We survey and clear shallow seabeds, from the dry beach out through the surf, where divers and swimming vehicles can't hold their place. We need a tracked, battery-powered seabed crawler that carries our instruments along the bottom.

1. Volume: 20 a year.
2. It works on dry sand, in surf and down to 100 m, in seawater of 0 to 35 °C, to IP68.
3. It fits our boats' cradle: 914 mm wide, 1,118 mm long. Packed for transport it is no taller than 480 mm. Without payload it weighs 131.5 kg at most.
4. On the beach it splits, without tools, into sections of 70 kg at most.
5. It carries 90.7 kg on a flat deck no more than 300 mm above the ground. The deck has a clear area of 280 x 280 mm and takes our instruments' M6 screws on a 45 mm grid.
6. With full payload it drives at 0.6 m/s, climbs 15° of loose sand and turns on the spot. Its mean ground pressure stays under 8 kPa.
7. It straddles a stone 100 mm high and 150 mm wide.
8. It runs for six hours at an average of 640 W. The system voltage is 48 V. Batteries are changed on the beach with hand tools, with the tracks left on.
9. It keeps a satellite fix in 0.7 m of water and a radio link to the shore. The radio must also work detached and afloat, on a long tether that we supply for deep dives. Carried aboard, the radio stands 20 m of depth.
10. Whatever stands above the deck takes 300 N of surf from any side, 750 mm above the ground.
11. A person beside it stops the drives with one gloved hand, by a straight pull of 40 to 100 N. Weed dragging with 15 N must not stop them.

## Design

**What sand, surf and depth ask**

My estimate of the pieces comes to 144 kg. With 90.7 kg of payload that is 235 kg, or 2,305 N, and I size for this.

- Slope: 2,305 x sin 15° = 597 N, plus sand drag of 0.2 x 2,305 x cos 15° = 445 N. That is 521 N a track.
- Turning on the spot: 0.6 x 2,305 x 0.832 / 4 = 288 N m. Over 0.635 m between tracks this is 453 N, and with 230 N of drag 683 N a track.
- Depth: 1,025 x 9.81 x 100 = 1.0 MPa.
- Energy: 640 W x 6 h = 3,840 Wh.

The drag and friction factors are assumptions to be tested.

**Sharing out 914 mm of width**

Two belts 254 wide stand 635 apart, with 381 between them. On 832 mm of flat run they press with 2,305 / (2 x 0.254 x 0.832) = 5.5 kPa, or 7.0 kPa if the belt's two rows of 28 mm windows carry nothing. A belt 180 wide would reach 11 kPa on the same count.

| Choice | Taken | Alternative, and why it loses |
|---|---|---|
| Batteries | inside the belt loops | Under the hull's electronics, cases 111 high lift the deck from 260 to about 370; the limit is 300 |
| Drive | motor and reducer in one housing on the sprockets' axis | Motors in the hull still need sealed shafts, and add chains that run in sand |
| Shaft seal | face seal rated 12 bar, lip seal behind it | An ordinary lip seal alone takes about half a bar; 10 are needed |
| Sections | hooks and four ball-lock pins | Bolts need tools on the beach |
| Stop switch | magnet and reed switch | A switch shaft through the wall is one more moving seal |

**A drive that lives in the sprockets**

The sprocket has 12 teeth at 64 mm, so its pitch radius is 122.2.

| At one sprocket | Needed | Given |
|---|---|---|
| Slope, continuous | 521 N x 0.122 = 64 N m | 1.25 N m x 70 x 0.9 = 79 N m |
| Turning, short | 683 N x 0.122 = 83 N m | 2.8 x 70 x 0.9 = 176 N m |
| Reducer | 79, peak 176 N m | 140, peak 250 N m |
| Speed | 47 rpm | 60 rpm, 0.77 m/s |

The spring-applied brake holds 1.5 x 70 = 105 N m a side.

One double-row 3207 bearing carries the output shaft, and the hexagon has 0.1 mm of play in the reducer, so it passes mainly torque. I allow 3 kN of belt pull: 1.5 kN of preload and 176 / 0.122 = 1.44 kN of peak drive. It acts 100 mm from the root of the shaft's flange: 300 N m in a 45 mm shaft is 34 MPa. A hollow disc reaches back over the face seal and carries the drum and two sprockets. The inner sprocket's gap to the housing and the drum's drains are 1.5 mm, so larger grains stay out.

**Keeping the belt straight and tight**

Inner plate, bay plate, two bulkheads and two ribs make a box that carries the battery on its outer side. Two braces take the drive's tilting load into the front bulkhead. The idlers turn on acetal bushes, with 0.3 mm of play on a fixed axle because acetal swells in water. An M12 jack screw moves the axle back 48 mm to free the belt, and the slot leaves 8 mm more for stretch; with 12 a stretched belt makes the crawler 3 mm too long. There is no suspension; at 0.6 m/s the sand does that work.

**A mast that folds, a radio that floats**

The satellite antenna's top is 830 above the ground. The mast folds forward by 92° into a fork. The radio hangs on it in a sealed float, which comes off before the mast folds and is stowed apart. Its ballast keeps the rod antenna upright when it is afloat.

Side surf puts 300 x 471 / 119 = 1.19 kN on the pivot, 126 above the foot's base. That is 150 N m on a root 112 x 12, or 56 MPa. Base and gusset are one piece of angle, so no joint between them carries this moment. Surf that pushes the mast away from its gusset bends the pivot's bolt and sleeve until the foot finds a hold, and the bare gusset is 1.6 mm off. So an acetal pad 1.5 thick is pressed into the gusset there. It carries 300 x 352 / 111 = 0.95 kN, and the pivot then 1.25 kN. Surf from ahead loads the beam under the foot more: 149 N m over 67.5 mm is 2.2 kN, and about 173 MPa at its tapped hole.

**Two packs that never meet**

Each 48.1 V, 40 Ah pack feeds its own track; together they hold 3,848 Wh. Diodes let either pack feed the electronics. The key's reed switch holds the contactor and both drives' safe-torque-off inputs, so pulling the key stops the drives even if the contactor welds. A reed that sticks shut defeats this; a second one in series is needed and isn't in the model yet. Battery leads have 3/4-16 threads and drive leads 5/8-18, so they can't be swapped. The hull's tray lies on its floor, and each servo drive on its junction box's floor, so their heat goes to the sea. Their cooling in water of 35 °C and on dry sand must still be worked out.

**Making twenty a year**

| Pieces | Material | Process, and what it asks |
|---|---|---|
| Frame plates, lugs, braces, cross members, deck | aluminium 6061-T6, anodised | laser; flat shapes, with edges milled where screws enter them, and all edges brushed round |
| Hull box, battery cases, junction boxes | aluminium 6061-T6 | milled from block in two set-ups on five axes; rounded pockets |
| Drive housing, nose, cap, drum, disc | aluminium 6061-T6 | turned; spigots centre each on the next |
| Shafts, axles, studs, key | stainless 316 | turned; bearing seats ground |
| Sprockets, idlers | HDPE | turned; steel sleeves take the screws' preload |
| Idler bushes, mast pad | acetal | turned; the pad's stem is a press fit |
| Slide rails, their carriers | HDPE, aluminium | sawn from profile |
| Cradle, antenna bracket | PA12 | sintered; no mould |
| Float shells | ASA | vacuum-formed, then drilled |

Belt, motors, reducers, brakes, seals, bearings, connectors, cells and electronic modules are bought.

**Putting it together, and opening it on the beach**

The drive's housing is bolted to the inner plate first, then closed with its cap and junction box and leak-tested. The frame with its idlers follows, then drum, sprockets and belt. The hull is wired, closed and vacuum-tested before the deck goes on. Then the hull hooks over four studs, four pins go in, and the plugs are mated. Mast, float and key come last. A battery slides out sideways after two bars with eight M8 screws are off. Zinc anodes sit on bare pads, and toothed washers bond the drive's pieces to them.

**Verdicts**

| Target | Verdict |
|---|---|
| 100 m, IP68 | To be tested. Hull lid 0.5 x 1.0 x (228/15)² = 116 MPa, floor 133 |
| 914 x 1,118; packed 480 | Met: 901 wide, and 432 high with the float off. Length 1,109 with a new belt, and 1,109 + 8 = 1,117 once all take-up is used; a belt that has grown by more than 2 x 8 = 16 mm must be changed |
| 131.5 kg | Missed: about 144 kg by estimate; 12.5 kg, and whatever heavier cells add, must come off, first by pockets in the frame plates; by the same estimate all flat plates weigh about 27 kg, so other pieces must give too |
| Sections of 70 kg, no tools | To be weighed; about 57 kg a track unit |
| Payload 90.7 kg | Met if spread: 890 x 272 / 8 N mm on six ribs 9 x 6 is 93 MPa; 6061-T6 yields at 240. Small feet in the middle, on two ribs alone, could make it 560: they need a base plate or a thicker deck |
| Deck height, clear area, grid | Met: 260; 324 x 318; M6 on 45 in seven rows of seven. The side bars' middle lies 1 mm off this grid, so the holes there stand 1 mm inward of it, and the deck's own M5 screws sit between them |
| 0.6 m/s, 15°, turning | Met in torque and speed; grip to be tested |
| 8 kPa | Met as a mean: 7.0; a load off the middle presses harder at one end |
| Stone 100 x 150 | Met on firm ground: 118 under the Doppler log, and 208 between the cross members' legs 100 up. To be tested in soft sand: the ribs stand 20 - 6 = 14 mm out of the belt, and sunk in fully they leave 118 - 14 = 104; if the belts sink over 4 mm deeper, the hull must sit higher |
| Six hours at 640 W, 48 V | Missed in water near 0 °C, where cells give less; 6.0 h with new, warm cells, without reserve. The cases are full and fill their bays, so the cells must hold more: each of the 2 x 104 must give 3,840 / 208 = 18.5 Wh at 0 °C, and some reserve for age. Whether cells of this size do must still be checked |
| Battery change | Met: eight M8 screws and a hex key; the case, 168 high, passes between rail carriers 172 apart |
| Satellite fix in 0.7 m | To be tested: the antenna's top is at 830, but mast and float shade one side |
| Radio link, afloat and aboard | To be tested afloat. Missed aboard: in 0.7 m of water the dipole hangs at 627 to 687, below the surface, so the float must hang over 73 mm higher |
| Radio at 20 m | To be tested: a fifth of a perfect ball's buckling pressure is 0.47 MPa, against 0.2 |
| Surf 300 N | To be tested. The beam's 173 MPa is under the yield of 240, but over the 97 or so that the alloy bears in endless waves: it must be thicker. The pad leaves the mast's foot 0.1 mm of way, or 0.5 with the pivot's end play; the test must show that bolt and sleeve bear this |
| Stop pull 40 to 100 N | Pull to be tested: about 65 N expected, against the weed's 15. Reach missed: from beside, a hand reaches the key only over a running belt, so its place must change |

Trade-offs I accept:
- Beside the belts the cross members' legs clear the ground by only 46 mm.
- A payload taller than about 90 mm under the mast stops it folding.
- The lugs' paired round dowels, and the reducer's dowel beside its pilot, leave little room for scatter; some may need reaming at assembly.
Not accepted: sharp laser-cut edges where a hand can reach, the deck's openings among them. Every laser-cut piece is brushed on both faces until its edges are round by about 0.5 mm, the aluminium ones before they are anodised. The model draws these edges sharp.

Still open:
- Payload screws may reach only 6 to 14 mm below the deck's top, because the hull's lid lies 16 under it. A full payload, well spread, bends the deck by up to 3.5 mm, so mid-deck they must end at 12; the buyer must say if his do.
- The drive disc covers the outer sprocket's sand holes; it needs openings there.

The model that follows has neither the lighter pieces, nor the stronger cells, nor the other changes called for above yet. Next:
1. Work out weight and packs, and make the other changes; release waits for them all.
2. If they fall short, ask the buyer: may it weigh more, or run for less time near 0 °C?

design.py (build123d, millimetres) builds the pieces and their assembly, and ends with product, the parts list, where each made piece names the folder of its shop programs. Its other words: bodies: what moves as one, the first standing still; joins: how the copies of a body hold; joints: a tree, each at 0 in the pose drawn; stops: copies that meet at the end of a range; couples: gears, screws, belts and cables; rolls: how it runs on the floor; cables: drawn only; order: each copy with the way it comes from, and how far; show: about six seconds of the product at work; along: threaded on before the wire is fixed; carries: the load of its use; yearly: how many are made in a year; spec: the ratings, loads, sizes and flows of such a product; drives: what moves each axis; tools: tool points with their payload. Part 1 of 5:

FILE: design.py
"""Bayonet 150 amphibious crawler: two track units, a hull between them, a mast and a radio float."""
import math
from collections import defaultdict
from functools import cache
from typing import NamedTuple

from build123d import *


# A track unit has its own frame: X along the track, Y up from the axles, Z outboard from the belt's middle.
# It is symmetric about its axles, so the left unit is the right one turned over.

# ---- belt and wheels
TRACK_X, AXLE_Z = 317.5, 138.5
BELT_W, PITCH, LINKS, TEETH = 254, 64, 38, 12
PITCH_R = TEETH * PITCH / (2 * math.pi)
WHEEL_Y = (LINKS - TEETH) * PITCH / 4
BELT_R, CARCASS, GROOVES = 118.5, 6, 9
RIB_H = AXLE_Z - BELT_R
LANE, WINDOW_W, CLIP_W, CLIP_T = 69, 28, 26, 1.5
LUG_W, LUG_H, LUG_GAP = 16, 14, 18
WHEEL_R = BELT_R - 0.1

# ---- track frame
MID_Y = 15
FRAME_H, PLATE_T, THICK_T = 86, 12, 20
INNER_U, INNER_END = -104, 305
BAY_U, BAY_T, BAY_L, BAY_H, BULKHEAD_T = -21.5, 10, 217, 150, 15
BULKHEAD_A = BAY_L + BULKHEAD_T / 2
OUTER_U = 102
WINDOW_AT, WINDOW_SIZE = (-150, 0, 150), (112, 116, 15)
TIE_H, BAY_SCREW_H, FORK_SCREW_H, KEEPER_H, KEEPER_PITCH = 55, 64, 52, 54, 20
DOWEL_D, DOWEL_L, DOWEL_H, FORK_DOWEL_H = 6, 20, 25, 67  # ISO 2338, half in each piece
DOWEL_SLOT = (9, 6.04)  # length and width
RUNNER_A, RUNNER_T, RUNNER_PLAY, RUNNER_END, RUNNER_TOP = 76, 10, 0.5, 65, 101  # the ribs round the battery
BRACE_H, BRACE_T, BRACE_SCREW_U, BRACE_SCREW_A, BRACE_KNEE, BRACE_END = 70, 10, (-56, -34), (-230, -300, -362), -312, -372
PEG_AT, PEG_D, PEG_H = ((-RUNNER_A, 0), (RUNNER_A, 24)), 10, 6  # out of line, so that the battery seats one way only
DOCK_SCREW_AT, DOCK_T, SECTION_A, SECTION_D, SECTION_SCREW_H = (32, 12), 5, -287, 25, 20  # the two ends of the battery's lead
CARRIER_L, RAIL_W, CARRIER_H, DOVETAIL = 536, 26, 22, (7.15, 9.65, 5)  # neck, floor, depth
RAIL_H, RAIL_SCREW_A = WHEEL_R - FRAME_H, 248
RETAINER_W, RETAINER_H, RETAINER_IN, KEEPER_T = 42, 164, 21.5, 3
BATTERY_PAD = (10, 130, 3)

# ---- section joints
CROSS_A, PIN_X, PIN_H, PIN_D, PIN_HOLE = 247.5, 155, 72, 12.7, 13
LUG_PLAY, HOOK_PLAY, LEAD_IN, PIN_SINK = 1, 0.5, 7, 15.5
LUG_A = CROSS_A + THICK_T + LUG_PLAY
STUD_D, STUD_L, STUD_AF, STUD_HEAD, STUD_THREAD = 20, 23, 30, 7, 40

# ---- idler and tensioner
TRAVEL, TAKE_UP, FORK_U, FORK_END = 48, 8, 40, 467  # slack to lift the belt's lugs over the wheels (44), and spare travel for its stretch
FORK_H, SPANNER_H = 74, 42  # the notch lets a spanner swing by a whole flat
BLOCK_FRONT, TONGUE_FRONT, BLOCK_BACK, BLOCK_H, TONGUE_H, BLOCK_PLAY = -86, -72, 24, 25, 18, 0.2
IDLER_U, IDLER_W, HUB_D, HUB_FLANGE, HUB_T, HUB_PCD = 53, 32, 40, 78, 8, 60
END_PLAY, BUSH_BORE, DISH_R, DISH_DEPTH = 0.5, 25.2, 102, 16  # acetal shrinks in cold water and swells in wet
AXLE_D, AXLE_L, WASHER_D, WASHER_T, LOCK_T = 25, IDLER_U + IDLER_W + HUB_T + END_PLAY, 40, 4, 2
SLEEVE_D = 9  # steel sleeves take the screws' preload off the polyethylene of idlers and sprockets
JACK_AF, JACK_HEX, JACK_L, JACK_PILOT, JACK_KEY = 18, 30, 107, 14, 6
JACK_NUT, JACK_NUT_L, JACK_FLANGE = (16, 1.5), 16, 4  # the outer thread, length and flange of a self-locking insert

# ---- drive, by places along its axis
CAP_U, HOUSING_U, HOUSING_END, HOUSING_D, CAVITY_D, RIM_PCD = -167, -155, 19, 110, 90, 100
FLANGE_D, FLANGE_T, FLANGE_PCD = 150, 10, 136
FLANGE_U = INNER_U + PLATE_T
HOUSING_WAIST, DRUM_WAIST = (100, -74, 0), (126, -22, 22)  # diameter, from, to
BRAKE_U, BELL_U, BELL_SEAT, BELL_PCD = -137, -115, -103, 83
STATOR_D, STATOR_BORE, STACK_U, STACK_END, WINDING = 76, 44, -93, -61, 5
WALL_U, REDUCER_U, REDUCER_FACE, REDUCER_END, REDUCER_NOSE, REDUCER_PCD, PILOT_D, RATIO = -54, -42, -1, 11, 68, 80, 28, 70
REAR_BEARING_U, ROTOR_END, ROTOR_SEAT_D, WAVE_ROOM, WAVE_H = -109, -140, 30, 1.5, 1.8
BRAKE_D, BRAKE_PCD, BRAKE_SEAT, ENCODER_PCD, ENCODER_D, LEAD_R = 62, 52, 5, 40, 50, 34
NOSE_U, NOSE_FLANGE_T, NOSE_D, NOSE_TIP_D, NOSE_END = 8, 10, 84, 74, 63
MAIN_BEARING_U, SHOULDER_U, LIP_U, SEAT_U, LAND_D = 17, 44, 47, 55, 45
SEAL_L, SEAL_SEAT, SEAL_HEAD_D = 45, (63, 9), 60  # EN 12756 K for a 45 shaft: fitted length l1K, the seat's d7 and width, and the head within d3
SHAFT_U, SHAFT_AF, DRIVE_FLANGE, DRIVE_FLANGE_T, DRIVE_PCD = -9, 27, 76, 9, 60
SHAFT_FLANGE_U = SEAT_U + SEAL_L
SHAFT_END = SHAFT_FLANGE_U + DRIVE_FLANGE_T
SPROCKET_U, SPROCKET_W, SMOOTH_W, NOTCH_R, DRUM_SEAT, SPROCKET_SINK = 79, 45, 26, 101, 8, 20
SAND_D, SAND_R = 24, 85
DRUM_D, DRUM_BORE, DRUM_NECK, SPROCKET_BORE, DRUM_PCD, DRUM_L = 140, 116, 104, 113, 130, SPROCKET_U - SPROCKET_W + DRUM_SEAT
DRAIN_D, DRAIN_U, DRAINS = 1.5, (-16, -8), 8  # no wider than the gap between sprocket and housing
DISC_D, DISC_T, DISC_PILOT = 200, 10, 5
BOSS_D, BOSS_END = 92, SHAFT_END + HUB_T  # the disc's hub
CAP_FLOOR, CAP_HOLLOW, SPIGOT_L, LEAD_HOLE = 10, 80, 10, 16
SERVO_X, SERVO_H = 46, 10
SERVO_PLUGS = {"Motor plug": (9, 13, 6), "Sensor plug": (0, 12, 4), "Supply plug": (-9, 10, 6)}  # place, length and width
RING_GROOVE_D, RING_GROOVE_W, RING_GROOVE_AT = 85.4, 4.15, 5  # for O-rings 85 x 3
BOX_FROM, BOX_TO, BOX_W, BOX_H, BOX_FLOOR, BOX_WALL, BOX_LID_T, BOX_PORT_Z = -30, 92, 60, 28, 9, 12, 6, 17
BOX_L, BOX_MID = BOX_TO - BOX_FROM, (BOX_TO + BOX_FROM) / 2
KEY_W, KEY_L, KEY_DEPTH = 4, 14, 2.5  # DIN 6885 A 4 x 4
ROTOR_END_D, BRAKE_KEY_U, SUN_KEY_U, SUN_END = 12, -123, -31, -22

# ---- battery
BATTERY_L, BATTERY_H, CASE_DEPTH, CASE_WALL, CASE_FLOOR, BATTERY_LID_T = 430, 168, 96, 16, 12, 15
WAIST, WAIST_H, END_RELIEF, CASE_LEAD = 6, 78, 110, 3  # the walls are thinner under the rim, but for the corners that guide it
BATTERY_U = BAY_U + BAY_T
PACK_L, PACK_T, CELL_D, CELL_PITCH, PORT_BAY_W, BATTERY_PORT_A, RELIEF_H = 338, 70, 21, 21.5, 108, -170, 34
PORT_FLOOR, CASE_ANODE_H = 18, -40
DOCK_FLANGE, DOCK_KEY = (44, 30, 4), (3, 1.5)  # the battery's blind-mating socket: its flange, and the width and height of its key
DOCK_SOCKET_AT = [(a, side * h, 0) for a, h in ((-16, 10), (16, 7)) for side in (-1, 1)]  # its screws fit one way only
PULL_PITCH, PULL_H, PULL_W, PULL_SEAT = 64, 24, 14, 4
PACK_A = BATTERY_L / 2 - CASE_WALL - PACK_L / 2 - 0.5
POCKET, POCKET_PITCH, POCKET_DEPTH = (64, 52, 12), (97, 78), 8
PAD, PAD_H = (320, 26, 20), 50
CORD, CORD_GROOVE = 3.53, (4.6, 2.75)
BOX_CORD, BOX_GROOVE = 2, (2.8, 1.5)

# ---- hull and deck
DECK_W, DECK_L, DECK_T, DECK_Z, DECK_BEVEL = 324, 660, 6, 260, 1
GRID, OPENING, OPENING_R, NARROW_W, NARROW_X, ROWS, BLIND_DEPTH = 45, 36, 8, 20, 105, 14, 1
UNDER_DECK = DECK_Z - DECK_T
BAR_H, BAR_L = 80, CROSS_A - THICK_T / 2
HULL_W, HULL_L, HULL_H, HULL_WALL, HULL_FLOOR, HULL_Z, HULL_LID_T, PORT_Z = 260, 380, 86, 16, 14, 143, 15, 53
LID_PLAY = 0.7  # to each side bar
BAR_X = HULL_W / 2 + PLATE_T / 2
BAR_SCREW_Z, HULL_SCREW_Y, DECK_SCREW_Y = (188, 228), (-140, 0, 140), (-225, -67.5, 67.5, 225)  # the deck's screws lie between the payload's
MARGIN_X, MARGIN_Y = 3 * GRID, [GRID * k for k in range(-3, 4)]  # the payload's holes run on along the deck's margins, 1 inward of the side bars' middle
ARCH_Z, ARCH_X, LEG_X, LEG_Z, CROSS_W = 140, 85, 130, 46, 360
ARM_X, ARM_SCREW_Z, BEAM_Y, BEAM_H, BEAM_SCREW_Z = 120, (184, 244), 7 * GRID, 30, (231.5, 246.5)  # the frame under the mast
FASCIA_Y, FASCIA_W, FASCIA_T, FASCIA_SCREW_X = -309, 250, 10, [GRID * k for k in range(-2, 3)]
KEY_X, KEY_Z, SOCKET_FLANGE = -92, 214, 5
SOCKET_BORE, SOCKET_MOUTH, SOCKET_DEPTH, SOCKET_L = 16, 18.5, 20, 32  # a parallel bore, deeper than wide, so that a side pull can't pry the key out
DETENT_D, DETENT_W, DETENT_AT = 17.6, 3, 16  # a groove so deep in it, in which the knobs of the key's cap catch
HANDLE_Y, HANDLE_PITCH, HANDLE_H, HANDLE_W, HANDLE_SEAT = 234, 128, 60, 23, 8
TRAY_W, TRAY_L, TRAY_T, FOOT_T, SPACER_L, BOARD_T = 216, 330, 5, 3.5, 6, 1.6
POWER_BOARD, POWER_BOARD_Y = (210, 90), -100
# Headers on the power board
HEADERS = {"left battery": (-90, -30), "left drive": (-66, -30), "left pole": (-80, 22), "right battery": (90, -30), "right drive": (66, -30), "right pole": (80, 22),
           "key": (-16, -37), "coil": (16, -37), "enable": (30, -37), "24 V": (-28, 38), "payload": (13, 38), "12 V": (28, 38)}
FUSE_Y, FUSE_PEG = -9, 2.4  # the row of fuse holders, and the pegs of the two large ones
DIODE_X, DIODE_Y, DIODE_REACH, DIODE_LEADS, DIODE_ACCESS = 47.5, 20, 16.5, 5.08, 8  # two TO-220 diodes lie under the board: their leads, from these to the screw, and the hole over it
LOG_Y, LOG_PCD = 100, 78
COAX, SIGNAL, POWER, BATTERY = (11.11, 1.27), (12.7, 1.27), (15.875, 1.411), (19.05, 1.588)  # connector threads 7/16-20, 1/2-20, 5/8-18 and 3/4-16 UNF
PORT_THREAD_L, PLUG_TAIL, ELBOW_TAIL, TETHER_PLUG_L = 18, 66, (34, 0, 32), 100
GRIP = 0.25  # by which rubber plugs and caps are tight, on the radius
BATTERY_PORT_X, DRIVE_PORT_X, KEY_PORT_X, VENT_X = 92, 52, -16, 18
MAST_PORT_X, PAYLOAD_PORT_X, LOG_PORT_X, DEPTH_X = 58, 92, -20, 20
# The units on the tray: place, and length, width and height over their feet
UNITS = {"Contactor": ((0, -15), (60, 42, 46)), "Converter 24 V": ((-70, -15), (70, 56, 22)), "Converter 12 V": ((70, -15), (70, 56, 22)),
         "Computer": ((-50, 62), (110, 76, 30)), "Gyro": ((60, 62), (90, 72, 42)), "Ethernet switch": ((-66, 130), (60, 45, 16)),
         "Navigation unit": ((0, 130), (60, 45, 24)), "IO module": ((66, 130), (60, 45, 16)), "Leak probe": ((0, -156), (44, 12, 5)),
         "Outlet module": ((56, -156), (60, 16, 24))}
CRADLE_Y, POST_X, POST, POST_H, CRADLE_BASE, CRADLE_X = MID_Y - 4 * GRID, -GRID, (36, 30), 45, (100, 42, 17), -32
FORK_X, FORK_R, FORK_Z, FORK_TIP, FORK_BAR, FORK_T = 45, 22, 78, 113, 18, 24
FORK_KNOB, FORK_GAP = 13.9, 40.4  # the knobs and fins of a printed fork don't yield, so they stand clear of the mast

# ---- mast and float
MAST_Y, MAST_D, MAST_TOP = 300, 40, 1193
MAST_WALL = 2
BASE_W, BASE_FROM, BASE_TO, BASE_CORNER, ROOT_R = 88, -70, 42, 8, 4
STOP_D, STOP_T, STOP_PCD, STOP_PLAY = 72, 10, 58, 0.3
GUSSET_Z = DECK_Z + PLATE_T
MAST_Z, SPIGOT_H = GUSSET_Z + 4, 136
FLUTE_W, FLUTE_DEPTH = 8, 4
GUSSET_T, GUSSET_H, LEVER_Z, MAST_BOLT_Z = 12, 142, 302, 398
PIVOT_D, PIVOT_PLAY, THRUST_T = 12, 0.4, 1.6
MAST_PAD, MAST_PAD_Z = (18, 1.5, 8, 10), 287  # diameter and thickness of its head, diameter and length of its stem; it lies below the plunger pin's path
PLUNGER, PLUNGER_L, LOCK_D, LOCK_IN, LOCK_STROKE = (16, 1.5), 24, 8, 8, 10  # its thread, and the pin that enters the gusset
COLLAR_Z, COLLAR_BOSS, STRAP_Z, STRAPPED = 1000, 34, (462, 939), (11, 21)
BRACKET_Z, ANTENNA_X, ANTENNA_SCREW, SADDLE_T = 652, 66, 18, 6
EYE_R, EYE_WIRE, EYE_RISE, EYE_SHANK, HOOK_WIRE, HOOK_R = 15, 6.5, 18, 13, 8, 12
FLOAT_R, FLOAT_WALL, FLOAT_PCD, FLOAT_SCREWS, GASKET_GAP, GASKET_T = 169, 5, 362, 24, 2, 2.5
M4_WASHER_T = 0.8  # ISO 7089
JOINT_Z, SKIRT_R, SKIRT_H, SKIRT_DRAFT = 8, 193.5, 14, 5  # the eye shell's rim is rolled down over the dome shell's flange and the nuts
FLOAT_Z, FLOAT_TILT, FLOAT_LEAN, POLE_FLAT, PORT_TILT, PORT_TURN, TETHER_D = 746, 33, 4, 20, 13, 25, 7
FLOAT_X = -(FLOAT_R + MAST_D / 2 + TETHER_D)
POLE_Z, POLE_WALL = round(math.sqrt(FLOAT_R ** 2 - POLE_FLAT ** 2), 1), 4.9  # the sheet draws thinner at the pole
VENT_WAY = (-0.42, -0.21, -0.88)
BALLAST_D, BALLAST_NECK, BALLAST_L, RADIO_PLATE, RADIO = 70, 40, 62, (130, 90, 4), (110, 60, 24)
WHIP_L, TNC = 215, (11.11, 0.907)  # the rod antenna's tip stands 200 above the waterline; TNC thread 7/16-28

# ---- anodes
# Hull, side bars, inner plates and batteries each carry their own. Each anode lies on a pad that is masked from the anodising, and its screw goes into a bare thread.
# Screws in bare threads, with toothed washers on masked pads and no threadlocker, bond junction box to cap, cap to drive housing, and housing to inner plate.
ANODE_D, ANODE_H, ANODE_SEAT, ANODE_THREAD = 44, 14, 7.5, 10
BAR_ANODE_Y, HULL_ANODE_Z = 70, 63  # the hull's two stand in windows of the side bars
TOOTHED = {4: (4.3, 8, 0.5), 6: (6.4, 11, 0.7)}  # DIN 6798 A: bore, outside, thickness

# ---- screws
COARSE = {3: 0.5, 4: 0.7, 5: 0.8, 6: 1, 8: 1.25, 12: 1.75}
CLEARANCE = {3: 3.4, 4: 4.5, 5: 5.5, 6: 6.6, 8: 9}
CAP_HEAD = {3: 5.5, 4: 7, 5: 8.5, 6: 10, 8: 13}
HEX_KEY = {3: 2.5, 4: 3, 5: 4, 6: 5, 8: 6}
NYLOC = {4: (7, 3.2, 5), 6: (10, 5.2, 7), 8: (13, 6.8, 9.2), 12: (18, 10.8, 14.4)}
UP, DOWN, EAST, WEST, NORTH, SOUTH = (0, 0, 1), (0, 0, -1), (1, 0, 0), (-1, 0, 0), (0, 1, 0), (0, -1, 0)
BOTTOM = (Align.CENTER, Align.CENTER, Align.MIN)
TOP = (Align.CENTER, Align.CENTER, Align.MAX)


# ================================================================ holes and outlines
class Holes(NamedTuple):
    """Like holes that enter at the points and run along one way."""
    points: list
    along: tuple
    d: float
    depth: float
    blind: bool = False
    tap: float = 0
    tap_depth: float = 0
    pitch: float = 0
    sink: float = 0
    counter: tuple = ()
    ream: bool = False


def clear(m, points, along, depth, sunk=False, counter=0):
    return Holes(points, along, CLEARANCE[m], depth, sink=round(2.24 * m, 2) * sunk, counter=(CAP_HEAD[m] + 1, counter) if counter else ())


def tapped(m, points, along, length, pitch=0, through=False):
    pitch = pitch or COARSE[m]
    return Holes(points, along, round((m - pitch) * 20) / 20 if m < 14 else round((m - pitch) * 4) / 4,
                 length if through else length + math.ceil(2 * pitch), not through, m, length, pitch)


def dowelled(points, along, through=0):
    """Reamed for dowel pins: through a plate of that thickness, or else blind."""
    return Holes(points, along, DOWEL_D, through or DOWEL_L / 2 + 1.5, not through, ream=True)


def ring(pcd, count, z, start=0):
    return [(pcd / 2 * math.cos(a), pcd / 2 * math.sin(a), z) for a in (math.radians(start + 360 * k / count) for k in range(count))]


def grid(xs, ys, z):
    return [(x, y, z) for x in xs for y in ys]


def both(v):
    return (-v, v)


def mouths(holes, sunk=0):
    """Each hole's place, its Z pointing out of the hole."""
    way = Vector(holes.along).normalized()
    return [Location(Plane(Vector(p) + way * sunk, z_dir=-way)) for p in holes.points]


def half_section(points):
    """The face between the points (radius, z), ready to revolve."""
    with BuildSketch(Plane.XZ) as section:
        Polygon(*points, align=None)
    return section.sketch


def drill(*groups):
    """Cuts holes in the part that is being built."""
    for h in groups:
        r = h.d / 2
        wall = [(r, 0)]
        if h.tap:
            wall = [(h.tap / 2, 0), (h.tap / 2, -h.tap_depth)] + [(r, -h.tap_depth)] * h.blind
        elif h.sink:
            wall = [(h.sink / 2, 0), (r, r - h.sink / 2)]
        elif h.counter:
            wall = [(h.counter[0] / 2, 0), (h.counter[0] / 2, -h.counter[1]), (r, -h.counter[1])]
        if h.blind or not h.tap:
            wall.append((r, -h.depth))
        cutter = Solid.revolve(half_section([(0, 0), *wall, (0, -h.depth - 0.6 * r * h.blind)]).face(), 360, Axis.Z)
        with Locations(*mouths(h)):
            add(cutter, mode=Mode.SUBTRACT)


def mirrored(points, about="X"):
    """A closed outline from its half on one side of an axis."""
    return [*points, *[(x, -y) if about == "X" else (-x, y) for x, y in points[::-1]]]


def rounded(points, radius, keep=lambda v: False):
    with BuildSketch() as outline:
        Polygon(*points, align=None)
        fillet([v for v in outline.vertices() if not keep(v)], radius)
    return outline.sketch


def slab(length, width, radius, x=0, z=0):
    with BuildSketch(Plane.XY.offset(z)) as outline:
        with Locations((x, 0)):
            RectangleRounded(length, width, radius)
    return outline.sketch


def seal_groove(track, width, x=0, z=0):
    """The plan of an O-ring groove along a rounded rectangle (length, width, radius)."""
    length, across, radius = track
    with BuildSketch(Plane.XY.offset(z)) as outline:
        with Locations((x, 0)):
            RectangleRounded(length + width, across + width, radius + width / 2)
            RectangleRounded(length - width, across - width, radius - width / 2, mode=Mode.SUBTRACT)
    return outline.sketch


def dowel_slot(x, y, turn=0):
    """Of two dowels, the second lies in a slot that points at the first."""
    with BuildSketch() as outline:
        with Locations((x, y)):
            SlotOverall(*DOWEL_SLOT, rotation=turn)
    return outline.sketch


def hexagon(across_flats, z=0):
    with BuildSketch(Plane.XY.offset(z)) as outline:
        RegularPolygon(across_flats / 2, 6, major_radius=False)
    return outline.sketch


def turned(outside, inside=()):
    """The section of a turned piece; both lists of (radius, z) run toward +Z."""
    return half_section([*outside, *(inside[::-1] or [(0, outside[-1][1]), (0, outside[0][1])])])


def keyway(z):
    """The plan of a DIN 6885 A keyway, on its floor, on the +X side of the rotor shaft."""
    with BuildSketch(Plane.YZ.offset(ROTOR_END_D / 2 - KEY_DEPTH)) as outline:
        with Locations((0, z)):
            SlotOverall(KEY_L, KEY_W, rotation=90)
    return outline.sketch


def keyed_bore(z):
    with BuildSketch(Plane.XY.offset(z)) as outline:
        Circle(ROTOR_END_D / 2)
        Rectangle(ROTOR_END_D / 2 - KEY_DEPTH + KEY_W + 0.3, KEY_W, align=(Align.MIN, Align.CENTER))
    return outline.sketch


# ================================================================ belt
def on_belt(s):
    """The place on the belt's inner face, s along the pitch line from the top of the sprocket."""
    run = 2 * WHEEL_Y
    half, s = divmod(s, run + math.pi * PITCH_R)
    return Rot(0, 0, 180 * half) * Pos(min(s, run) - WHEEL_Y, 0) * Rot(0, 0, -math.degrees(max(s - run, 0) / PITCH_R)) * Pos(0, BELT_R)


@cache
def belt_rib():
    with BuildPart() as rib:
        with BuildSketch():
            Polygon(*mirrored([(11.5, CLIP_T), (11.5, 7.5), (6, 10.5), (2.5, RIB_H)], "Y"), align=None)
        extrude(amount=BELT_W / 2 - 1, both=True)
        with BuildSketch(Plane.YZ):  # the crest steps down over the windows and beside the middle, and slopes off at the edges
            for side in both(1):
                for at, width in ((LANE, 30), (18, 18)):
                    Polygon(*[(RIB_H + h, side * at + w) for h, w in ((1, -width / 2 - 3), (1, width / 2 + 3), (-3, width / 2), (-3, -width / 2))], align=None)
                Polygon(*[(h, side * (BELT_W / 2 - w)) for h, w in ((RIB_H + 1, 9), (RIB_H + 1, 0), (RIB_H - 8, 0))][::side], align=None)
        extrude(amount=15, both=True, mode=Mode.SUBTRACT)
        with BuildSketch(*[Plane.XY.offset(lane + z) for lane in both(LANE) for z in (-LUG_GAP - LUG_W, LUG_GAP)]):
            Polygon(*mirrored([(6, -LUG_H), (11, 0), (11, 3)], "Y"), align=None)
        extrude(amount=LUG_W)
    return rib.part


def make_belt():  # bought; cords and cross rods are moulded in, and its fine grooves are drawn as vees
    tread = [(0, 0)] + [(14 + 4 * g + s, h) for g in range(GROOVES) for s, h in ((1, 0), (2, -0.9), (3, 0))]
    face = [(on_belt(k * PITCH + s) * Pos(0, CARCASS + h)).position for k in range(LINKS) for s, h in tread]
    with BuildSketch() as band:
        Polygon(*[(p.X, p.Y) for p in face[::-1]], align=None)
        SlotCenterToCenter(2 * WHEEL_Y, 2 * BELT_R, mode=Mode.SUBTRACT)
    rib = belt_rib()
    with BuildPart() as belt:
        extrude(band.sketch, amount=LANE - WINDOW_W / 2, both=True)
        for z in (-BELT_W / 2, LANE + WINDOW_W / 2):
            extrude(Pos(0, 0, z) * band.sketch, amount=BELT_W / 2 - LANE - WINDOW_W / 2, dir=UP)
        with Locations(*[on_belt(k * PITCH) for k in range(LINKS)]):
            add(rib)
    return belt.part


def make_belt_clip():
    with BuildPart() as clip:
        with BuildSketch():
            Polygon(*mirrored([(13, 0), (13, 8.4), (7.7, 11.3), (7, 10), (11.5, 7.5), (11.5, CLIP_T)], "Y"), align=None)
        extrude(amount=CLIP_W / 2, both=True)
    return clip.part


# ================================================================ track frame
INNER_DRIVE = clear(6, [(x - WHEEL_Y, y, z) for x, y, z in ring(FLANGE_PCD, 6, 0, 30)], UP, PLATE_T)
INNER_TIES = clear(8, grid([MID_Y + a for a in both(BULKHEAD_A)], both(TIE_H), 0), UP, PLATE_T)
INNER_LUGS = clear(8, grid([MID_Y + a for a in both(LUG_A)], both(TIE_H), PLATE_T), DOWN, PLATE_T, sunk=True)
INNER_RIBS = clear(6, grid([MID_Y + a for a in both(RUNNER_A)], both(TIE_H), 0), UP, PLATE_T)
INNER_BRACES = clear(6, grid(BRACE_SCREW_A, both(BRACE_H), 0), UP, PLATE_T)
INNER_ANODE = tapped(6, [(MID_Y + RUNNER_A, 0, 0)], UP, PLATE_T, through=True)
TIE_DOWEL = dowelled([(MID_Y - BULKHEAD_A, 0, PLATE_T)], DOWN, PLATE_T)  # places the frame
TIE_SLOT = (MID_Y + BULKHEAD_A, 0)  # for the rear bulkhead's dowel; it takes the frame's length as it comes
INNER_BOND = clear(6, [(FLANGE_PCD / 2 - WHEEL_Y, 0, 0)], UP, PLATE_T)  # its screw bonds the drive to this plate's anode
LUG_DOWELS = dowelled(grid([MID_Y + a for a in both(LUG_A)], both(DOWEL_H), 0), UP, PLATE_T)
INNER_HOLES = (INNER_DRIVE, INNER_TIES, INNER_LUGS, INNER_RIBS, INNER_BRACES, INNER_ANODE, INNER_BOND, TIE_DOWEL, LUG_DOWELS,
               tapped(4, grid([SECTION_A], both(SECTION_SCREW_H), PLATE_T), DOWN, PLATE_T, through=True))


def inner_plate_outline():
    with BuildSketch() as outline:
        with Locations((-WHEEL_Y, 0)):
            Rectangle(WHEEL_Y + INNER_END, 2 * FRAME_H, align=(Align.MIN, Align.CENTER))
            Circle(FRAME_H)
            Circle(HOUSING_D / 2 + 0.25, mode=Mode.SUBTRACT)
        fillet(outline.vertices().group_by(Axis.X)[-1], 10)
        with Locations(*[(MID_Y + a, 0) for a in WINDOW_AT]):
            RectangleRounded(*WINDOW_SIZE, mode=Mode.SUBTRACT)
        with Locations((SECTION_A, 0)):
            Circle(SECTION_D / 2 + 0.25, mode=Mode.SUBTRACT)
    return outline.sketch


def make_inner_plate():
    with BuildPart() as plate:
        extrude(inner_plate_outline(), amount=PLATE_T)
        extrude(dowel_slot(*TIE_SLOT), amount=PLATE_T, mode=Mode.SUBTRACT)
        drill(*INNER_HOLES)
    return plate.part


BAY_PEGS = tapped(5, [(a, h, BAY_T) for a, h in PEG_AT], DOWN, BAY_T, through=True)
BAY_RIBS = clear(6, grid(both(RUNNER_A), both(TIE_H), BAY_T), DOWN, BAY_T, sunk=True)
BAY_HOLES = (BAY_PEGS, BAY_RIBS, tapped(4, grid([BATTERY_PORT_A + a for a in both(DOCK_SCREW_AT[0])], both(DOCK_SCREW_AT[1]), 0), UP, BAY_T, through=True),
             *[tapped(6, grid([side * BAY_L], both(BAY_SCREW_H), BAY_T / 2), (-side, 0, 0), 12) for side in both(1)])
BAY_WINDOWS = (((BATTERY_PORT_A, -9), 50), ((-112, 0), 36), ((0, 0), 116), ((148, 0), 104))  # place and length; the first takes the battery's fittings


def bay_plate_outline():
    with BuildSketch() as outline:
        RectangleRounded(2 * BAY_L, BAY_H, 2)
        for place, length in BAY_WINDOWS:
            with Locations(place):
                RectangleRounded(length, 112, 15, mode=Mode.SUBTRACT)
    return outline.sketch


def make_bay_plate():
    with BuildPart() as plate:
        extrude(bay_plate_outline(), amount=BAY_T)
        drill(*BAY_HOLES)
    return plate.part


RUNNER_H = BATTERY_H / 2 - WAIST + RUNNER_PLAY
RIB_HOLES = (tapped(6, grid([FLANGE_U], both(TIE_H), RUNNER_T / 2), EAST, 15), tapped(6, grid([BAY_U], both(TIE_H), RUNNER_T / 2), WEST, 12))


def bay_rib_outline():
    step = LANE - RAIL_W / 2 - 4
    half = [(FLANGE_U, FRAME_H), (-step, FRAME_H), (-step, RUNNER_TOP), (step, RUNNER_TOP), (step, FRAME_H),
            (RUNNER_END, FRAME_H), (RUNNER_END, FRAME_H - 1.5), (RUNNER_END - 12, RUNNER_H), (BAY_U, RUNNER_H)]
    with BuildSketch() as outline:
        add(rounded(mirrored(half)[::-1], 3.25, lambda v: v.X == FLANGE_U or v.X > step))
        with Locations(((FLANGE_U + BAY_U) / 2, 0)):
            RectangleRounded(42, 88, 12, mode=Mode.SUBTRACT)
    return outline.sketch


def make_bay_rib():  # the battery slides in between its arms, and both rail carriers bear on it
    with BuildPart() as rib:
        extrude(bay_rib_outline(), amount=RUNNER_T, dir=UP)
        drill(*RIB_HOLES)
    return rib.part


PEG_THREAD = 8


def make_locating_peg():  # bought
    with BuildPart() as peg:
        revolve(turned([(2, -PEG_THREAD), (2.5, 0.5 - PEG_THREAD), (2.5, 0), (PEG_D / 2, 0), (PEG_D / 2, 2.5), (PEG_D / 4, PEG_H)]))
        extrude(hexagon(3, PEG_H), amount=-3, mode=Mode.SUBTRACT)
    return peg.part


BRACE_ROOT, BRACE_TAIL = MID_Y - BAY_L - BULKHEAD_T, FLANGE_U + 11
BRACE_HOLES = (tapped(6, grid([BRACE_ROOT], BRACE_SCREW_U, BRACE_T / 2), WEST, 17), tapped(6, grid(BRACE_SCREW_A[:-1], [FLANGE_U], BRACE_T / 2), NORTH, 10),
               tapped(6, [(BRACE_SCREW_A[-1], FLANGE_U, BRACE_T / 2)], NORTH, BRACE_TAIL - FLANGE_U, through=True))


def drive_brace_outline():
    top = BAY_U - 3.5
    return rounded([(BRACE_ROOT, FLANGE_U), (BRACE_ROOT, top), (BRACE_ROOT - 24, top), (BRACE_KNEE, FLANGE_U + 35), (BRACE_KNEE, BRACE_TAIL), (BRACE_END, BRACE_TAIL), (BRACE_END, FLANGE_U)],
                   4.25, lambda v: v.X in (BRACE_ROOT, BRACE_END))


def make_drive_brace():  # two of them carry the belt's pull from the drive's flange into the bulkhead; the tail runs under the sprocket
    with BuildPart() as brace:
        extrude(drive_brace_outline(), amount=BRACE_T, dir=UP)
        drill(*BRACE_HOLES)
    return brace.part


KEEPER_SCREW_H = [side * KEEPER_H + h for side in both(1) for h in both(KEEPER_PITCH / 2)]
BULKHEAD_BAY = clear(6, grid([BAY_U + BAY_T / 2], both(BAY_SCREW_H), BULKHEAD_T), DOWN, BULKHEAD_T)
BULKHEAD_FORK = clear(8, grid(both(FORK_U + PLATE_T / 2), both(FORK_SCREW_H), BULKHEAD_T), DOWN, BULKHEAD_T, sunk=True)
BULKHEAD_BRACES = clear(6, grid(BRACE_SCREW_U, both(BRACE_H), 0), UP, BULKHEAD_T)
BULKHEAD_DOWEL = dowelled([(FLANGE_U, 0, BULKHEAD_T / 2)], EAST)
BULKHEAD_SLOTS = [(u, FORK_DOWEL_H) for u in both(FORK_U + PLATE_T / 2)]  # for each fork plate's second dowel; they take the dowels' distance as it comes
BULKHEAD_HOLES = (BULKHEAD_BAY, BULKHEAD_FORK, BULKHEAD_BRACES, Holes([(0, 0, BULKHEAD_T)], DOWN, JACK_PILOT, BULKHEAD_T, ream=True),
                  dowelled([(u, -h, 0) for u, h in BULKHEAD_SLOTS], UP, BULKHEAD_T), BULKHEAD_DOWEL,
                  tapped(8, grid([FLANGE_U], both(TIE_H), BULKHEAD_T / 2), EAST, 15), tapped(8, grid([OUTER_U], KEEPER_SCREW_H, BULKHEAD_T / 2), WEST, 14),
                  *[tapped(6, grid(both(LANE), [side * FRAME_H], BULKHEAD_T / 2), (0, -side, 0), 15) for side in both(1)])


def bulkhead_outline():
    with BuildSketch() as outline:
        with Locations(((FLANGE_U + OUTER_U) / 2, 0)):
            RectangleRounded(OUTER_U - FLANGE_U, 2 * FRAME_H, 3)
        with Locations((-45, 0), (50, 0)):
            RectangleRounded(60, 72, 12, mode=Mode.SUBTRACT)
    return outline.sketch


def make_bulkhead():  # both faces are milled, since its thickness counts in the frame's length and in the jack screw's end play
    with BuildPart() as bulkhead:
        extrude(bulkhead_outline(), amount=BULKHEAD_T)
        for place in BULKHEAD_SLOTS:
            extrude(dowel_slot(*place, turn=90), amount=BULKHEAD_T, mode=Mode.SUBTRACT)
        drill(*BULKHEAD_HOLES)
    return bulkhead.part


PIN_U = PIN_X - TRACK_X
LUG_EAR = 18
LUG_HOLES = (Holes(grid([PIN_U], both(PIN_H), 0), UP, PIN_HOLE, THICK_T, sink=PIN_SINK), tapped(8, grid([INNER_U], both(TIE_H), THICK_T / 2), WEST, 15),
             dowelled(grid([INNER_U], both(DOWEL_H), THICK_T / 2), WEST))


def joining_lug_outline():
    top, tip = PIN_H + LUG_EAR, PIN_U - LUG_EAR
    return rounded(mirrored([(INNER_U, top), (tip, top), (tip, PIN_H - LUG_EAR), (PIN_U + 12, PIN_H - LUG_EAR), (INNER_U - 22, 28)]), 12, lambda v: v.X == INNER_U)


def cut_lead_in(y, side):
    """Bevels the upper edge at y of a thick plate, on that side."""
    split(bisect_by=Plane((0, y, THICK_T - LEAD_IN), z_dir=(0, side, 1)), keep=Keep.BOTTOM)


def make_joining_lug():  # its bevels lead the cross member in
    with BuildPart() as lug:
        extrude(joining_lug_outline(), amount=THICK_T, dir=UP)
        for side in both(1):
            cut_lead_in(side * (PIN_H + LUG_EAR), side)
        drill(*LUG_HOLES)
    return lug.part


STUD_SHAPE = [(5, -STUD_THREAD), (6, 1 - STUD_THREAD), (6, 0), (STUD_D / 2 - 0.5, 0), (STUD_D / 2, 0.5), (STUD_D / 2, STUD_L)]


def make_hook_stud():
    with BuildPart() as stud:
        revolve(turned(STUD_SHAPE))
        extrude(hexagon(STUD_AF, STUD_L), amount=STUD_HEAD)
    return stud.part


GROOVE_Z = CARRIER_H - DOVETAIL[2]
CHANNEL_W, CHANNEL_H = 14, 9
CARRIER_SECTION = mirrored([(CHANNEL_W / 2, CHANNEL_H), (CHANNEL_W / 2, 0), (RAIL_W / 2, 0), (RAIL_W / 2, CARRIER_H), (DOVETAIL[0], CARRIER_H), (DOVETAIL[1], GROOVE_Z)], "Y")
CARRIER_SCREWS = clear(6, grid(both(BULKHEAD_A), [0], GROOVE_Z), DOWN, GROOVE_Z, sunk=True)
CARRIER_HOLES = (CARRIER_SCREWS, tapped(4, [(RAIL_SCREW_A, 0, GROOVE_Z)], DOWN, GROOVE_Z - CHANNEL_H, through=True))
RAIL_SECTION = mirrored([(DOVETAIL[1] - 0.35, GROOVE_Z), (DOVETAIL[0] - 0.5, CARRIER_H + 0.3), (RAIL_W / 2, CARRIER_H + 0.3), (RAIL_W / 2, RAIL_H)], "Y")
RAIL_SCREW = clear(4, [(RAIL_SCREW_A, 0, RAIL_H)], DOWN, RAIL_H - GROOVE_Z, counter=8)


def make_rail_carrier():
    with BuildPart() as carrier:
        with BuildSketch(Plane.YZ):
            Polygon(*CARRIER_SECTION, align=None)
        extrude(amount=CARRIER_L / 2, both=True)
        drill(*CARRIER_HOLES)
    return carrier.part


def make_slide_rail():  # a polyethylene wear strip whose sloped ends lead the clips on
    with BuildPart() as rail:
        with BuildSketch(Plane.YZ):
            Polygon(*RAIL_SECTION, align=None)
        extrude(amount=CARRIER_L / 2, both=True)
        for side in both(1):
            split(bisect_by=Plane((side * CARRIER_L / 2, 0, GROOVE_Z), z_dir=(side, 0, 1)), keep=Keep.BOTTOM)
        drill(RAIL_SCREW)
    return rail.part


RETAINER_SCREWS = clear(8, grid([0], KEEPER_SCREW_H, THICK_T), DOWN, THICK_T)


def retainer_bar_outline():
    with BuildSketch() as outline:
        with Locations((RETAINER_W / 2 - RETAINER_IN, 0)):
            Rectangle(RETAINER_W, RETAINER_H)
        chamfer(outline.vertices(), 7)
    return outline.sketch


def make_retainer_bar():
    with BuildPart() as bar:
        extrude(retainer_bar_outline(), amount=THICK_T)
        drill(RETAINER_SCREWS)
    return bar.part


def battery_pad_outline():
    return slab(*BATTERY_PAD[:2], 2)


def make_battery_pad():  # drawn free; the retainer bar squeezes it by 17% on the battery's lid
    with BuildPart() as pad:
        extrude(battery_pad_outline(), amount=BATTERY_PAD[2])
    return pad.part


def keeper_outline():
    with BuildSketch() as outline:
        RectangleRounded(28, KEEPER_PITCH + 26, 5)
        with Locations(*[(0, h) for h in both(KEEPER_PITCH / 2)]):
            Circle(CLEARANCE[8] / 2, mode=Mode.SUBTRACT)
    return outline.sketch


def make_keeper():
    with BuildPart() as keeper:
        extrude(keeper_outline(), amount=KEEPER_T)
    return keeper.part


# ================================================================ idler and tensioner
FORK_ROOT = MID_Y + BAY_L + BULKHEAD_T
FORK_DOWELS = dowelled(grid([FORK_ROOT], both(FORK_DOWEL_H), PLATE_T / 2), EAST)
FORK_HOLES = (tapped(8, grid([FORK_ROOT], both(FORK_SCREW_H), PLATE_T / 2), EAST, 17), FORK_DOWELS)


def fork_plate_outline():
    start, end = WHEEL_Y + TONGUE_FRONT - TRAVEL, WHEEL_Y + BLOCK_BACK + TAKE_UP
    with BuildSketch() as outline:
        add(rounded(mirrored([(FORK_ROOT, FORK_H), (FORK_ROOT + 40, FORK_H), (FORK_ROOT + 85, 36), (FORK_END, 36)])[::-1], 14, lambda v: v.X == FORK_ROOT))
        with Locations(((start + end) / 2, 0)):
            RectangleRounded(end - start, 2 * TONGUE_H + 0.6, 5, mode=Mode.SUBTRACT)
        with Locations((FORK_ROOT, 0)):  # a spanner reaches the whole of the jack screw's hexagon here
            RectangleRounded(2 * (JACK_HEX + 3), 2 * SPANNER_H, 8, mode=Mode.SUBTRACT)
    return outline.sketch


def make_fork_plate():
    with BuildPart() as plate:
        extrude(fork_plate_outline(), amount=PLATE_T)
        drill(*FORK_HOLES)
    return plate.part


BLOCK_U, BLOCK_END = FORK_U - BLOCK_PLAY, FORK_U + PLATE_T - BLOCK_PLAY
BLOCK_BORE = Holes([(0, 0, BLOCK_END)], DOWN, AXLE_D, 2 * BLOCK_END, ream=True)
BLOCK_NUT = tapped(JACK_NUT[0], [(BLOCK_FRONT, 0, 0)], EAST, JACK_NUT_L + 3, JACK_NUT[1])
BLOCK_JACK = Holes(BLOCK_NUT.points, EAST, 12.5, -BLOCK_FRONT)
JACK_TAP = tapped(12, [(0, 0, -JACK_FLANGE)], UP, JACK_FLANGE + JACK_NUT_L, through=True)
BLOCK_SET = tapped(8, [(0, BLOCK_H, 0)], SOUTH, BLOCK_H - 10, through=True)


def tongue_outline():
    return slab(BLOCK_BACK - TONGUE_FRONT, 2 * TONGUE_H, 6, (BLOCK_BACK + TONGUE_FRONT) / 2)


def make_tension_block():
    with BuildPart() as block:
        with Locations((BLOCK_FRONT, 0)):
            Box(BLOCK_BACK - BLOCK_FRONT, 2 * BLOCK_H, 2 * BLOCK_U, align=(Align.MIN, Align.CENTER, Align.CENTER))
        extrude(tongue_outline(), amount=BLOCK_END, both=True)
        drill(BLOCK_BORE, BLOCK_JACK, BLOCK_NUT, BLOCK_SET)
    return block.part

def make_jack_nut():  # bought; its flange takes the belt's pull
    with BuildPart() as nut:
        Cylinder(JACK_NUT[0] / 2, JACK_NUT_L, align=BOTTOM)
        extrude(hexagon(21), amount=-JACK_FLANGE)
        drill(JACK_TAP)
    return nut.part


JACK_CLIP_Z, JACK_END = -BULKHEAD_T - 0.1, -BULKHEAD_T - 5
JACK_PILOT_SHAPE = [(JACK_PILOT / 2 - 0.55, JACK_END), (JACK_PILOT / 2 - 0.05, JACK_END + 0.5), (JACK_PILOT / 2 - 0.05, 0)]
JACK_THREAD_SHAPE = [(6, JACK_HEX), (6, JACK_L - 1.2), (4.8, JACK_L)]
JACK_GROOVE = (13.4, JACK_CLIP_Z - 1.1, JACK_CLIP_Z)  # DIN 471, 14
JACK_SOCKET = Holes([(0, 0, JACK_END)], UP, JACK_KEY, 11, True)


def cut_groove(d, start, end, beyond):
    revolve(half_section([(d / 2, start), (beyond / 2, start), (beyond / 2, end), (d / 2, end)]), mode=Mode.SUBTRACT)


def make_jack_screw():  # a spanner sets the tension; a key in its end, reached through the empty bay, runs it right back
    with BuildPart() as screw:
        extrude(hexagon(JACK_AF), amount=JACK_HEX)
        revolve(turned(JACK_PILOT_SHAPE))
        revolve(turned(JACK_THREAD_SHAPE))
        cut_groove(*JACK_GROOVE, JACK_PILOT)
        drill(JACK_SOCKET)
        extrude(hexagon(JACK_KEY + 0.1, JACK_END), amount=JACK_SOCKET.depth - 3, mode=Mode.SUBTRACT)
    return screw.part


AXLE_R = AXLE_D / 2 - 0.05
AXLE_SHAPE = [(AXLE_R - 1, -AXLE_L), (AXLE_R, 1 - AXLE_L), (AXLE_R, AXLE_L - 1), (AXLE_R - 1, AXLE_L)]
AXLE_HOLES = [tapped(8, [(0, 0, side * AXLE_L)], (0, 0, -side), 18) for side in both(1)]


def make_idler_axle():
    with BuildPart() as axle:
        revolve(turned(AXLE_SHAPE))
        drill(*AXLE_HOLES)
    return axle.part


IDLER_SHAPE = [(WHEEL_R - 1, 0), (WHEEL_R, 1), (WHEEL_R, IDLER_W - 1), (WHEEL_R - 1, IDLER_W)]
IDLER_DISH = [(DISH_R, 0), (DISH_R - 4, DISH_DEPTH), (HUB_D / 2, DISH_DEPTH)]  # on the side toward the fork
IDLER_BORE = [(HUB_D / 2, IDLER_W - 1), (HUB_D / 2 + 1, IDLER_W)]
IDLER_HOLES = (Holes(ring(HUB_PCD, 6, IDLER_W), DOWN, SLEEVE_D + 0.1, IDLER_W - DISH_DEPTH),)


def make_idler_wheel():
    with BuildPart() as wheel:
        revolve(turned(IDLER_SHAPE, IDLER_DISH + IDLER_BORE))
        drill(*IDLER_HOLES)
    return wheel.part


HUB_TIP = FORK_U + PLATE_T + END_PLAY - IDLER_U
IDLER_HUB_SHAPE = [(HUB_D / 2 - 0.55, HUB_TIP), (HUB_D / 2 - 0.05, HUB_TIP + 0.5), (HUB_D / 2 - 0.05, IDLER_W), (HUB_FLANGE / 2, IDLER_W),
                   (HUB_FLANGE / 2, IDLER_W + HUB_T - 1), (HUB_FLANGE / 2 - 1, IDLER_W + HUB_T)]
IDLER_HUB_BORE = [(BUSH_BORE / 2 + 0.5, HUB_TIP), (BUSH_BORE / 2, HUB_TIP + 0.5), (BUSH_BORE / 2, IDLER_W + HUB_T)]
IDLER_HUB_SCREWS = Holes(ring(HUB_PCD, 6, IDLER_W + HUB_T), DOWN, SLEEVE_D + 0.1, HUB_T)
SLEEVE_NUT_L = IDLER_W + HUB_T - DISH_DEPTH
SLEEVE_NUT_TAP = tapped(6, [(0, 0, -3)], UP, SLEEVE_NUT_L + 3, through=True)


def make_idler_hub():
    """A flanged acetal bush that water lubricates."""
    with BuildPart() as hub:
        revolve(turned(IDLER_HUB_SHAPE, IDLER_HUB_BORE))
        drill(IDLER_HUB_SCREWS)
    return hub.part


def make_sleeve_nut():  # bought; it passes through wheel and hub, and the screw tightens on its end
    with BuildPart() as nut:
        Cylinder(SLEEVE_D / 2, SLEEVE_NUT_L, align=BOTTOM)
        extrude(hexagon(13), amount=-3)
        drill(SLEEVE_NUT_TAP)
    return nut.part


def end_washer_outline():
    with BuildSketch() as outline:
        Circle(WASHER_D / 2)
        Circle(CLEARANCE[8] / 2, mode=Mode.SUBTRACT)
    return outline.sketch


def make_end_washer():
    with BuildPart() as washer:
        extrude(end_washer_outline(), amount=WASHER_T)
    return washer.part


# ================================================================ drive
SMALL_BEARING, MAIN_BEARING = (15, 20.4, 32, 9), (35, 48, 72, 27)  # 6002 and 3207: bore, inner ring, outside, width
R_OUT, R_IN, R_SPIGOT = HOUSING_D / 2, CAVITY_D / 2, CAVITY_D / 2 - 0.03
HOUSING_SHAPE = [(R_OUT - 0.5, HOUSING_U), (R_OUT, HOUSING_U + 0.5), (R_OUT, FLANGE_U), (FLANGE_D / 2 - 0.5, FLANGE_U), (FLANGE_D / 2, FLANGE_U + 0.5),
                 (FLANGE_D / 2, FLANGE_U + FLANGE_T), (R_OUT, FLANGE_U + FLANGE_T), (R_OUT, HOUSING_END - 0.5), (R_OUT - 0.5, HOUSING_END)]
MOTOR_CAVITY = [(R_IN + 0.7, HOUSING_U), (R_IN, HOUSING_U + 2), (R_IN, BELL_SEAT), (STATOR_D / 2 + 0.5, BELL_SEAT), (STATOR_D / 2, BELL_SEAT + 0.5), (STATOR_D / 2, STACK_END),
                (STATOR_D / 2 - 1.5, STACK_END), (STATOR_D / 2 - 1.5, WALL_U), (SMALL_BEARING[2] / 2 + 0.5, WALL_U), (SMALL_BEARING[2] / 2, WALL_U + 0.5),
                (SMALL_BEARING[2] / 2, WALL_U + SMALL_BEARING[3]), (PILOT_D / 2, WALL_U + SMALL_BEARING[3]), (PILOT_D / 2, REDUCER_U)]
GEAR_CAVITY = [(R_IN, REDUCER_U), (R_IN, HOUSING_END - 2), (R_IN + 0.7, HOUSING_END)]
HOUSING_DOWEL = dowelled(ring(REDUCER_PCD, 1, REDUCER_U, 22.5), DOWN)
HOUSING_HOLES = (tapped(4, ring(RIM_PCD, 8, HOUSING_U), UP, 10), tapped(5, ring(RIM_PCD, 6, HOUSING_END), DOWN, 12), tapped(3, ring(BELL_PCD, 4, BELL_SEAT, 45), UP, 9),
                 tapped(6, ring(FLANGE_PCD, 6, FLANGE_U, 30) + ring(FLANGE_PCD, 1, FLANGE_U), UP, FLANGE_T, through=True), tapped(5, ring(REDUCER_PCD, 8, REDUCER_U), DOWN, 10.5), HOUSING_DOWEL)


def make_drive_housing():
    with BuildPart() as housing:
        revolve(turned(HOUSING_SHAPE, MOTOR_CAVITY + GEAR_CAVITY))
        cut_groove(*HOUSING_WAIST, HOUSING_D)
        drill(*HOUSING_HOLES)
    return housing.part


def ring_groove(z):
    return (RING_GROOVE_D, z - RING_GROOVE_W / 2, z + RING_GROOVE_W / 2)


NOSE_RING_U, NOSE_BACK = HOUSING_END - RING_GROOVE_AT, HOUSING_END + NOSE_FLANGE_T
LIP_SEAL = (55, 7)  # outside and width
NOSE_SHAPE = [(R_SPIGOT - 0.7, NOSE_U), (R_SPIGOT, NOSE_U + 1.5), (R_SPIGOT, HOUSING_END), (R_OUT, HOUSING_END), (R_OUT, NOSE_BACK - 0.7), (R_OUT - 0.7, NOSE_BACK),
              (NOSE_D / 2, NOSE_BACK), (NOSE_D / 2, LIP_U), (NOSE_TIP_D / 2, LIP_U + 5), (NOSE_TIP_D / 2, NOSE_END - 1), (NOSE_TIP_D / 2 - 1, NOSE_END)]
BEARING_BORE = [(MAIN_BEARING[2] / 2 + 0.5, NOSE_U), (MAIN_BEARING[2] / 2, NOSE_U + 0.5), (MAIN_BEARING[2] / 2, SHOULDER_U), (32, SHOULDER_U), (32, SHOULDER_U + 1),
                (LIP_SEAL[0] / 2 - 2.5, SHOULDER_U + 1), (LIP_SEAL[0] / 2 - 2.5, LIP_U)]
SEAL_BORE = [(LIP_SEAL[0] / 2, LIP_U), (LIP_SEAL[0] / 2, SEAT_U - 0.5), (LIP_SEAL[0] / 2 + 0.3, SEAT_U), (SEAL_SEAT[0] / 2, SEAT_U), (SEAL_SEAT[0] / 2, NOSE_END - 2), (SEAL_SEAT[0] / 2 + 0.7, NOSE_END)]
BORE_CLIP_GROOVE = (75, MAIN_BEARING_U - 2.65, MAIN_BEARING_U)  # DIN 472, 72
NOSE_SCREWS = clear(5, ring(RIM_PCD, 6, NOSE_BACK), DOWN, NOSE_FLANGE_T)


def make_bearing_nose():  # the sea presses the face seal's seat on the step outside the lip seal
    with BuildPart() as nose:
        revolve(turned(NOSE_SHAPE, BEARING_BORE + SEAL_BORE))
        cut_groove(*ring_groove(NOSE_RING_U), CAVITY_D)
        cut_groove(*BORE_CLIP_GROOVE, MAIN_BEARING[2])
        drill(NOSE_SCREWS)
    return nose.part


BELL_END = REAR_BEARING_U + SMALL_BEARING[3]
BELL_SHAPE = [(R_IN - 0.7, BELL_U), (R_IN - 0.2, BELL_U + 0.5), (R_IN - 0.2, BELL_SEAT), (STATOR_D / 2 - 0.02, BELL_SEAT), (STATOR_D / 2 - 0.02, BELL_END - 0.5), (STATOR_D / 2 - 0.52, BELL_END)]
BELL_BORE = [(PILOT_D / 2, BELL_U), (PILOT_D / 2, REAR_BEARING_U - WAVE_ROOM), (SMALL_BEARING[2] / 2, REAR_BEARING_U - WAVE_ROOM), (SMALL_BEARING[2] / 2, BELL_END - 0.5), (SMALL_BEARING[2] / 2 + 0.5, BELL_END)]
BELL_SCREWS = clear(3, ring(BELL_PCD, 4, BELL_U, 45), UP, BELL_SEAT - BELL_U)
BELL_HOLES = (BELL_SCREWS, tapped(4, ring(BRAKE_PCD, 3, BELL_U, 30), UP, 9), Holes([(0, LEAD_R, BELL_U)], UP, 5.5, BELL_END - BELL_U))


def make_end_bell():
    with BuildPart() as bell:
        revolve(turned(BELL_SHAPE, BELL_BORE))
        drill(*BELL_HOLES)
    return bell.part


CAP_INNER, CAP_RING_U, CAP_END = CAP_U + CAP_FLOOR, HOUSING_U + RING_GROOVE_AT, HOUSING_U + SPIGOT_L
CAP_SHAPE = [(R_OUT - 1, CAP_U), (R_OUT, CAP_U + 1), (R_OUT, HOUSING_U), (R_SPIGOT, HOUSING_U), (R_SPIGOT, CAP_END - 1.5), (R_SPIGOT - 0.7, CAP_END)]
CAP_BORE = [(LEAD_HOLE / 2, CAP_U), (LEAD_HOLE / 2, CAP_INNER), (CAP_HOLLOW / 2, CAP_INNER), (CAP_HOLLOW / 2, CAP_END)]
BOX_SCREW_AT, SERVO_SCREW_X = (both(10), both(9)), both(14)
CAP_SCREWS = clear(4, ring(RIM_PCD, 8, CAP_U), UP, HOUSING_U - CAP_U)
CAP_HOLES = (CAP_SCREWS, tapped(4, grid(*BOX_SCREW_AT, CAP_U), UP, CAP_FLOOR, through=True))


def make_end_cap():
    with BuildPart() as cap:
        revolve(turned(CAP_SHAPE, CAP_BORE))
        cut_groove(*ring_groove(CAP_RING_U), CAVITY_D)
        drill(*CAP_HOLES)
    return cap.part


BOX_SEAL = (BOX_L - 2 * BOX_WALL + 5, BOX_W - 2 * BOX_WALL + 5, 9)
BOX_RING_D = 44
BOX_LID_AT = grid([BOX_MID + a for a in (-48, 0, 48)], both(BOX_W / 2 - 4.2), BOX_H)
BOX_SCREWS = clear(4, grid(*BOX_SCREW_AT, BOX_FLOOR), DOWN, BOX_FLOOR)
BOX_PORT = tapped(POWER[0], [(BOX_TO, 0, BOX_PORT_Z)], WEST, BOX_WALL, POWER[1], True)
BOX_HOLES = (BOX_SCREWS, Holes([(0, 0, BOX_FLOOR)], DOWN, LEAD_HOLE, BOX_FLOOR), tapped(4, BOX_LID_AT, DOWN, 12),
             tapped(3, grid([SERVO_X + x for x in SERVO_SCREW_X], [0], BOX_FLOOR), DOWN, 5.5))
BOX_RELIEF = (RIM_PCD / 2, 9, 5)  # over one of the cap's screws: place, diameter, depth


def junction_box_outline():
    return slab(BOX_L, BOX_W, 10, BOX_MID)


def junction_cavity(z=0):
    return slab(BOX_L - 2 * BOX_WALL, BOX_W - 2 * BOX_WALL, 6.5, BOX_MID, z)


def junction_underside():
    with BuildSketch() as outline:
        Circle((BOX_RING_D + BOX_GROOVE[0]) / 2)
        Circle((BOX_RING_D - BOX_GROOVE[0]) / 2, mode=Mode.SUBTRACT)
    return outline.sketch


def make_junction_box():
    with BuildPart() as box:
        extrude(junction_box_outline(), amount=BOX_H)
        extrude(junction_cavity(BOX_H), amount=BOX_FLOOR - BOX_H, mode=Mode.SUBTRACT)
        extrude(seal_groove(BOX_SEAL, BOX_GROOVE[0], BOX_MID, BOX_H), amount=-BOX_GROOVE[1], mode=Mode.SUBTRACT)
        extrude(junction_underside(), amount=BOX_GROOVE[1], mode=Mode.SUBTRACT)
        with Locations((BOX_RELIEF[0], 0)):
            Cylinder(BOX_RELIEF[1] / 2, BOX_RELIEF[2], align=BOTTOM, mode=Mode.SUBTRACT)
        drill(*BOX_HOLES, BOX_PORT)
    return box.part


BOX_LID_SCREWS = clear(4, [(x, y, BOX_LID_T) for x, y, _ in BOX_LID_AT], DOWN, BOX_LID_T)


def make_junction_lid():
    with BuildPart() as lid:
        extrude(junction_box_outline(), amount=BOX_LID_T)
        drill(BOX_LID_SCREWS)
    return lid.part
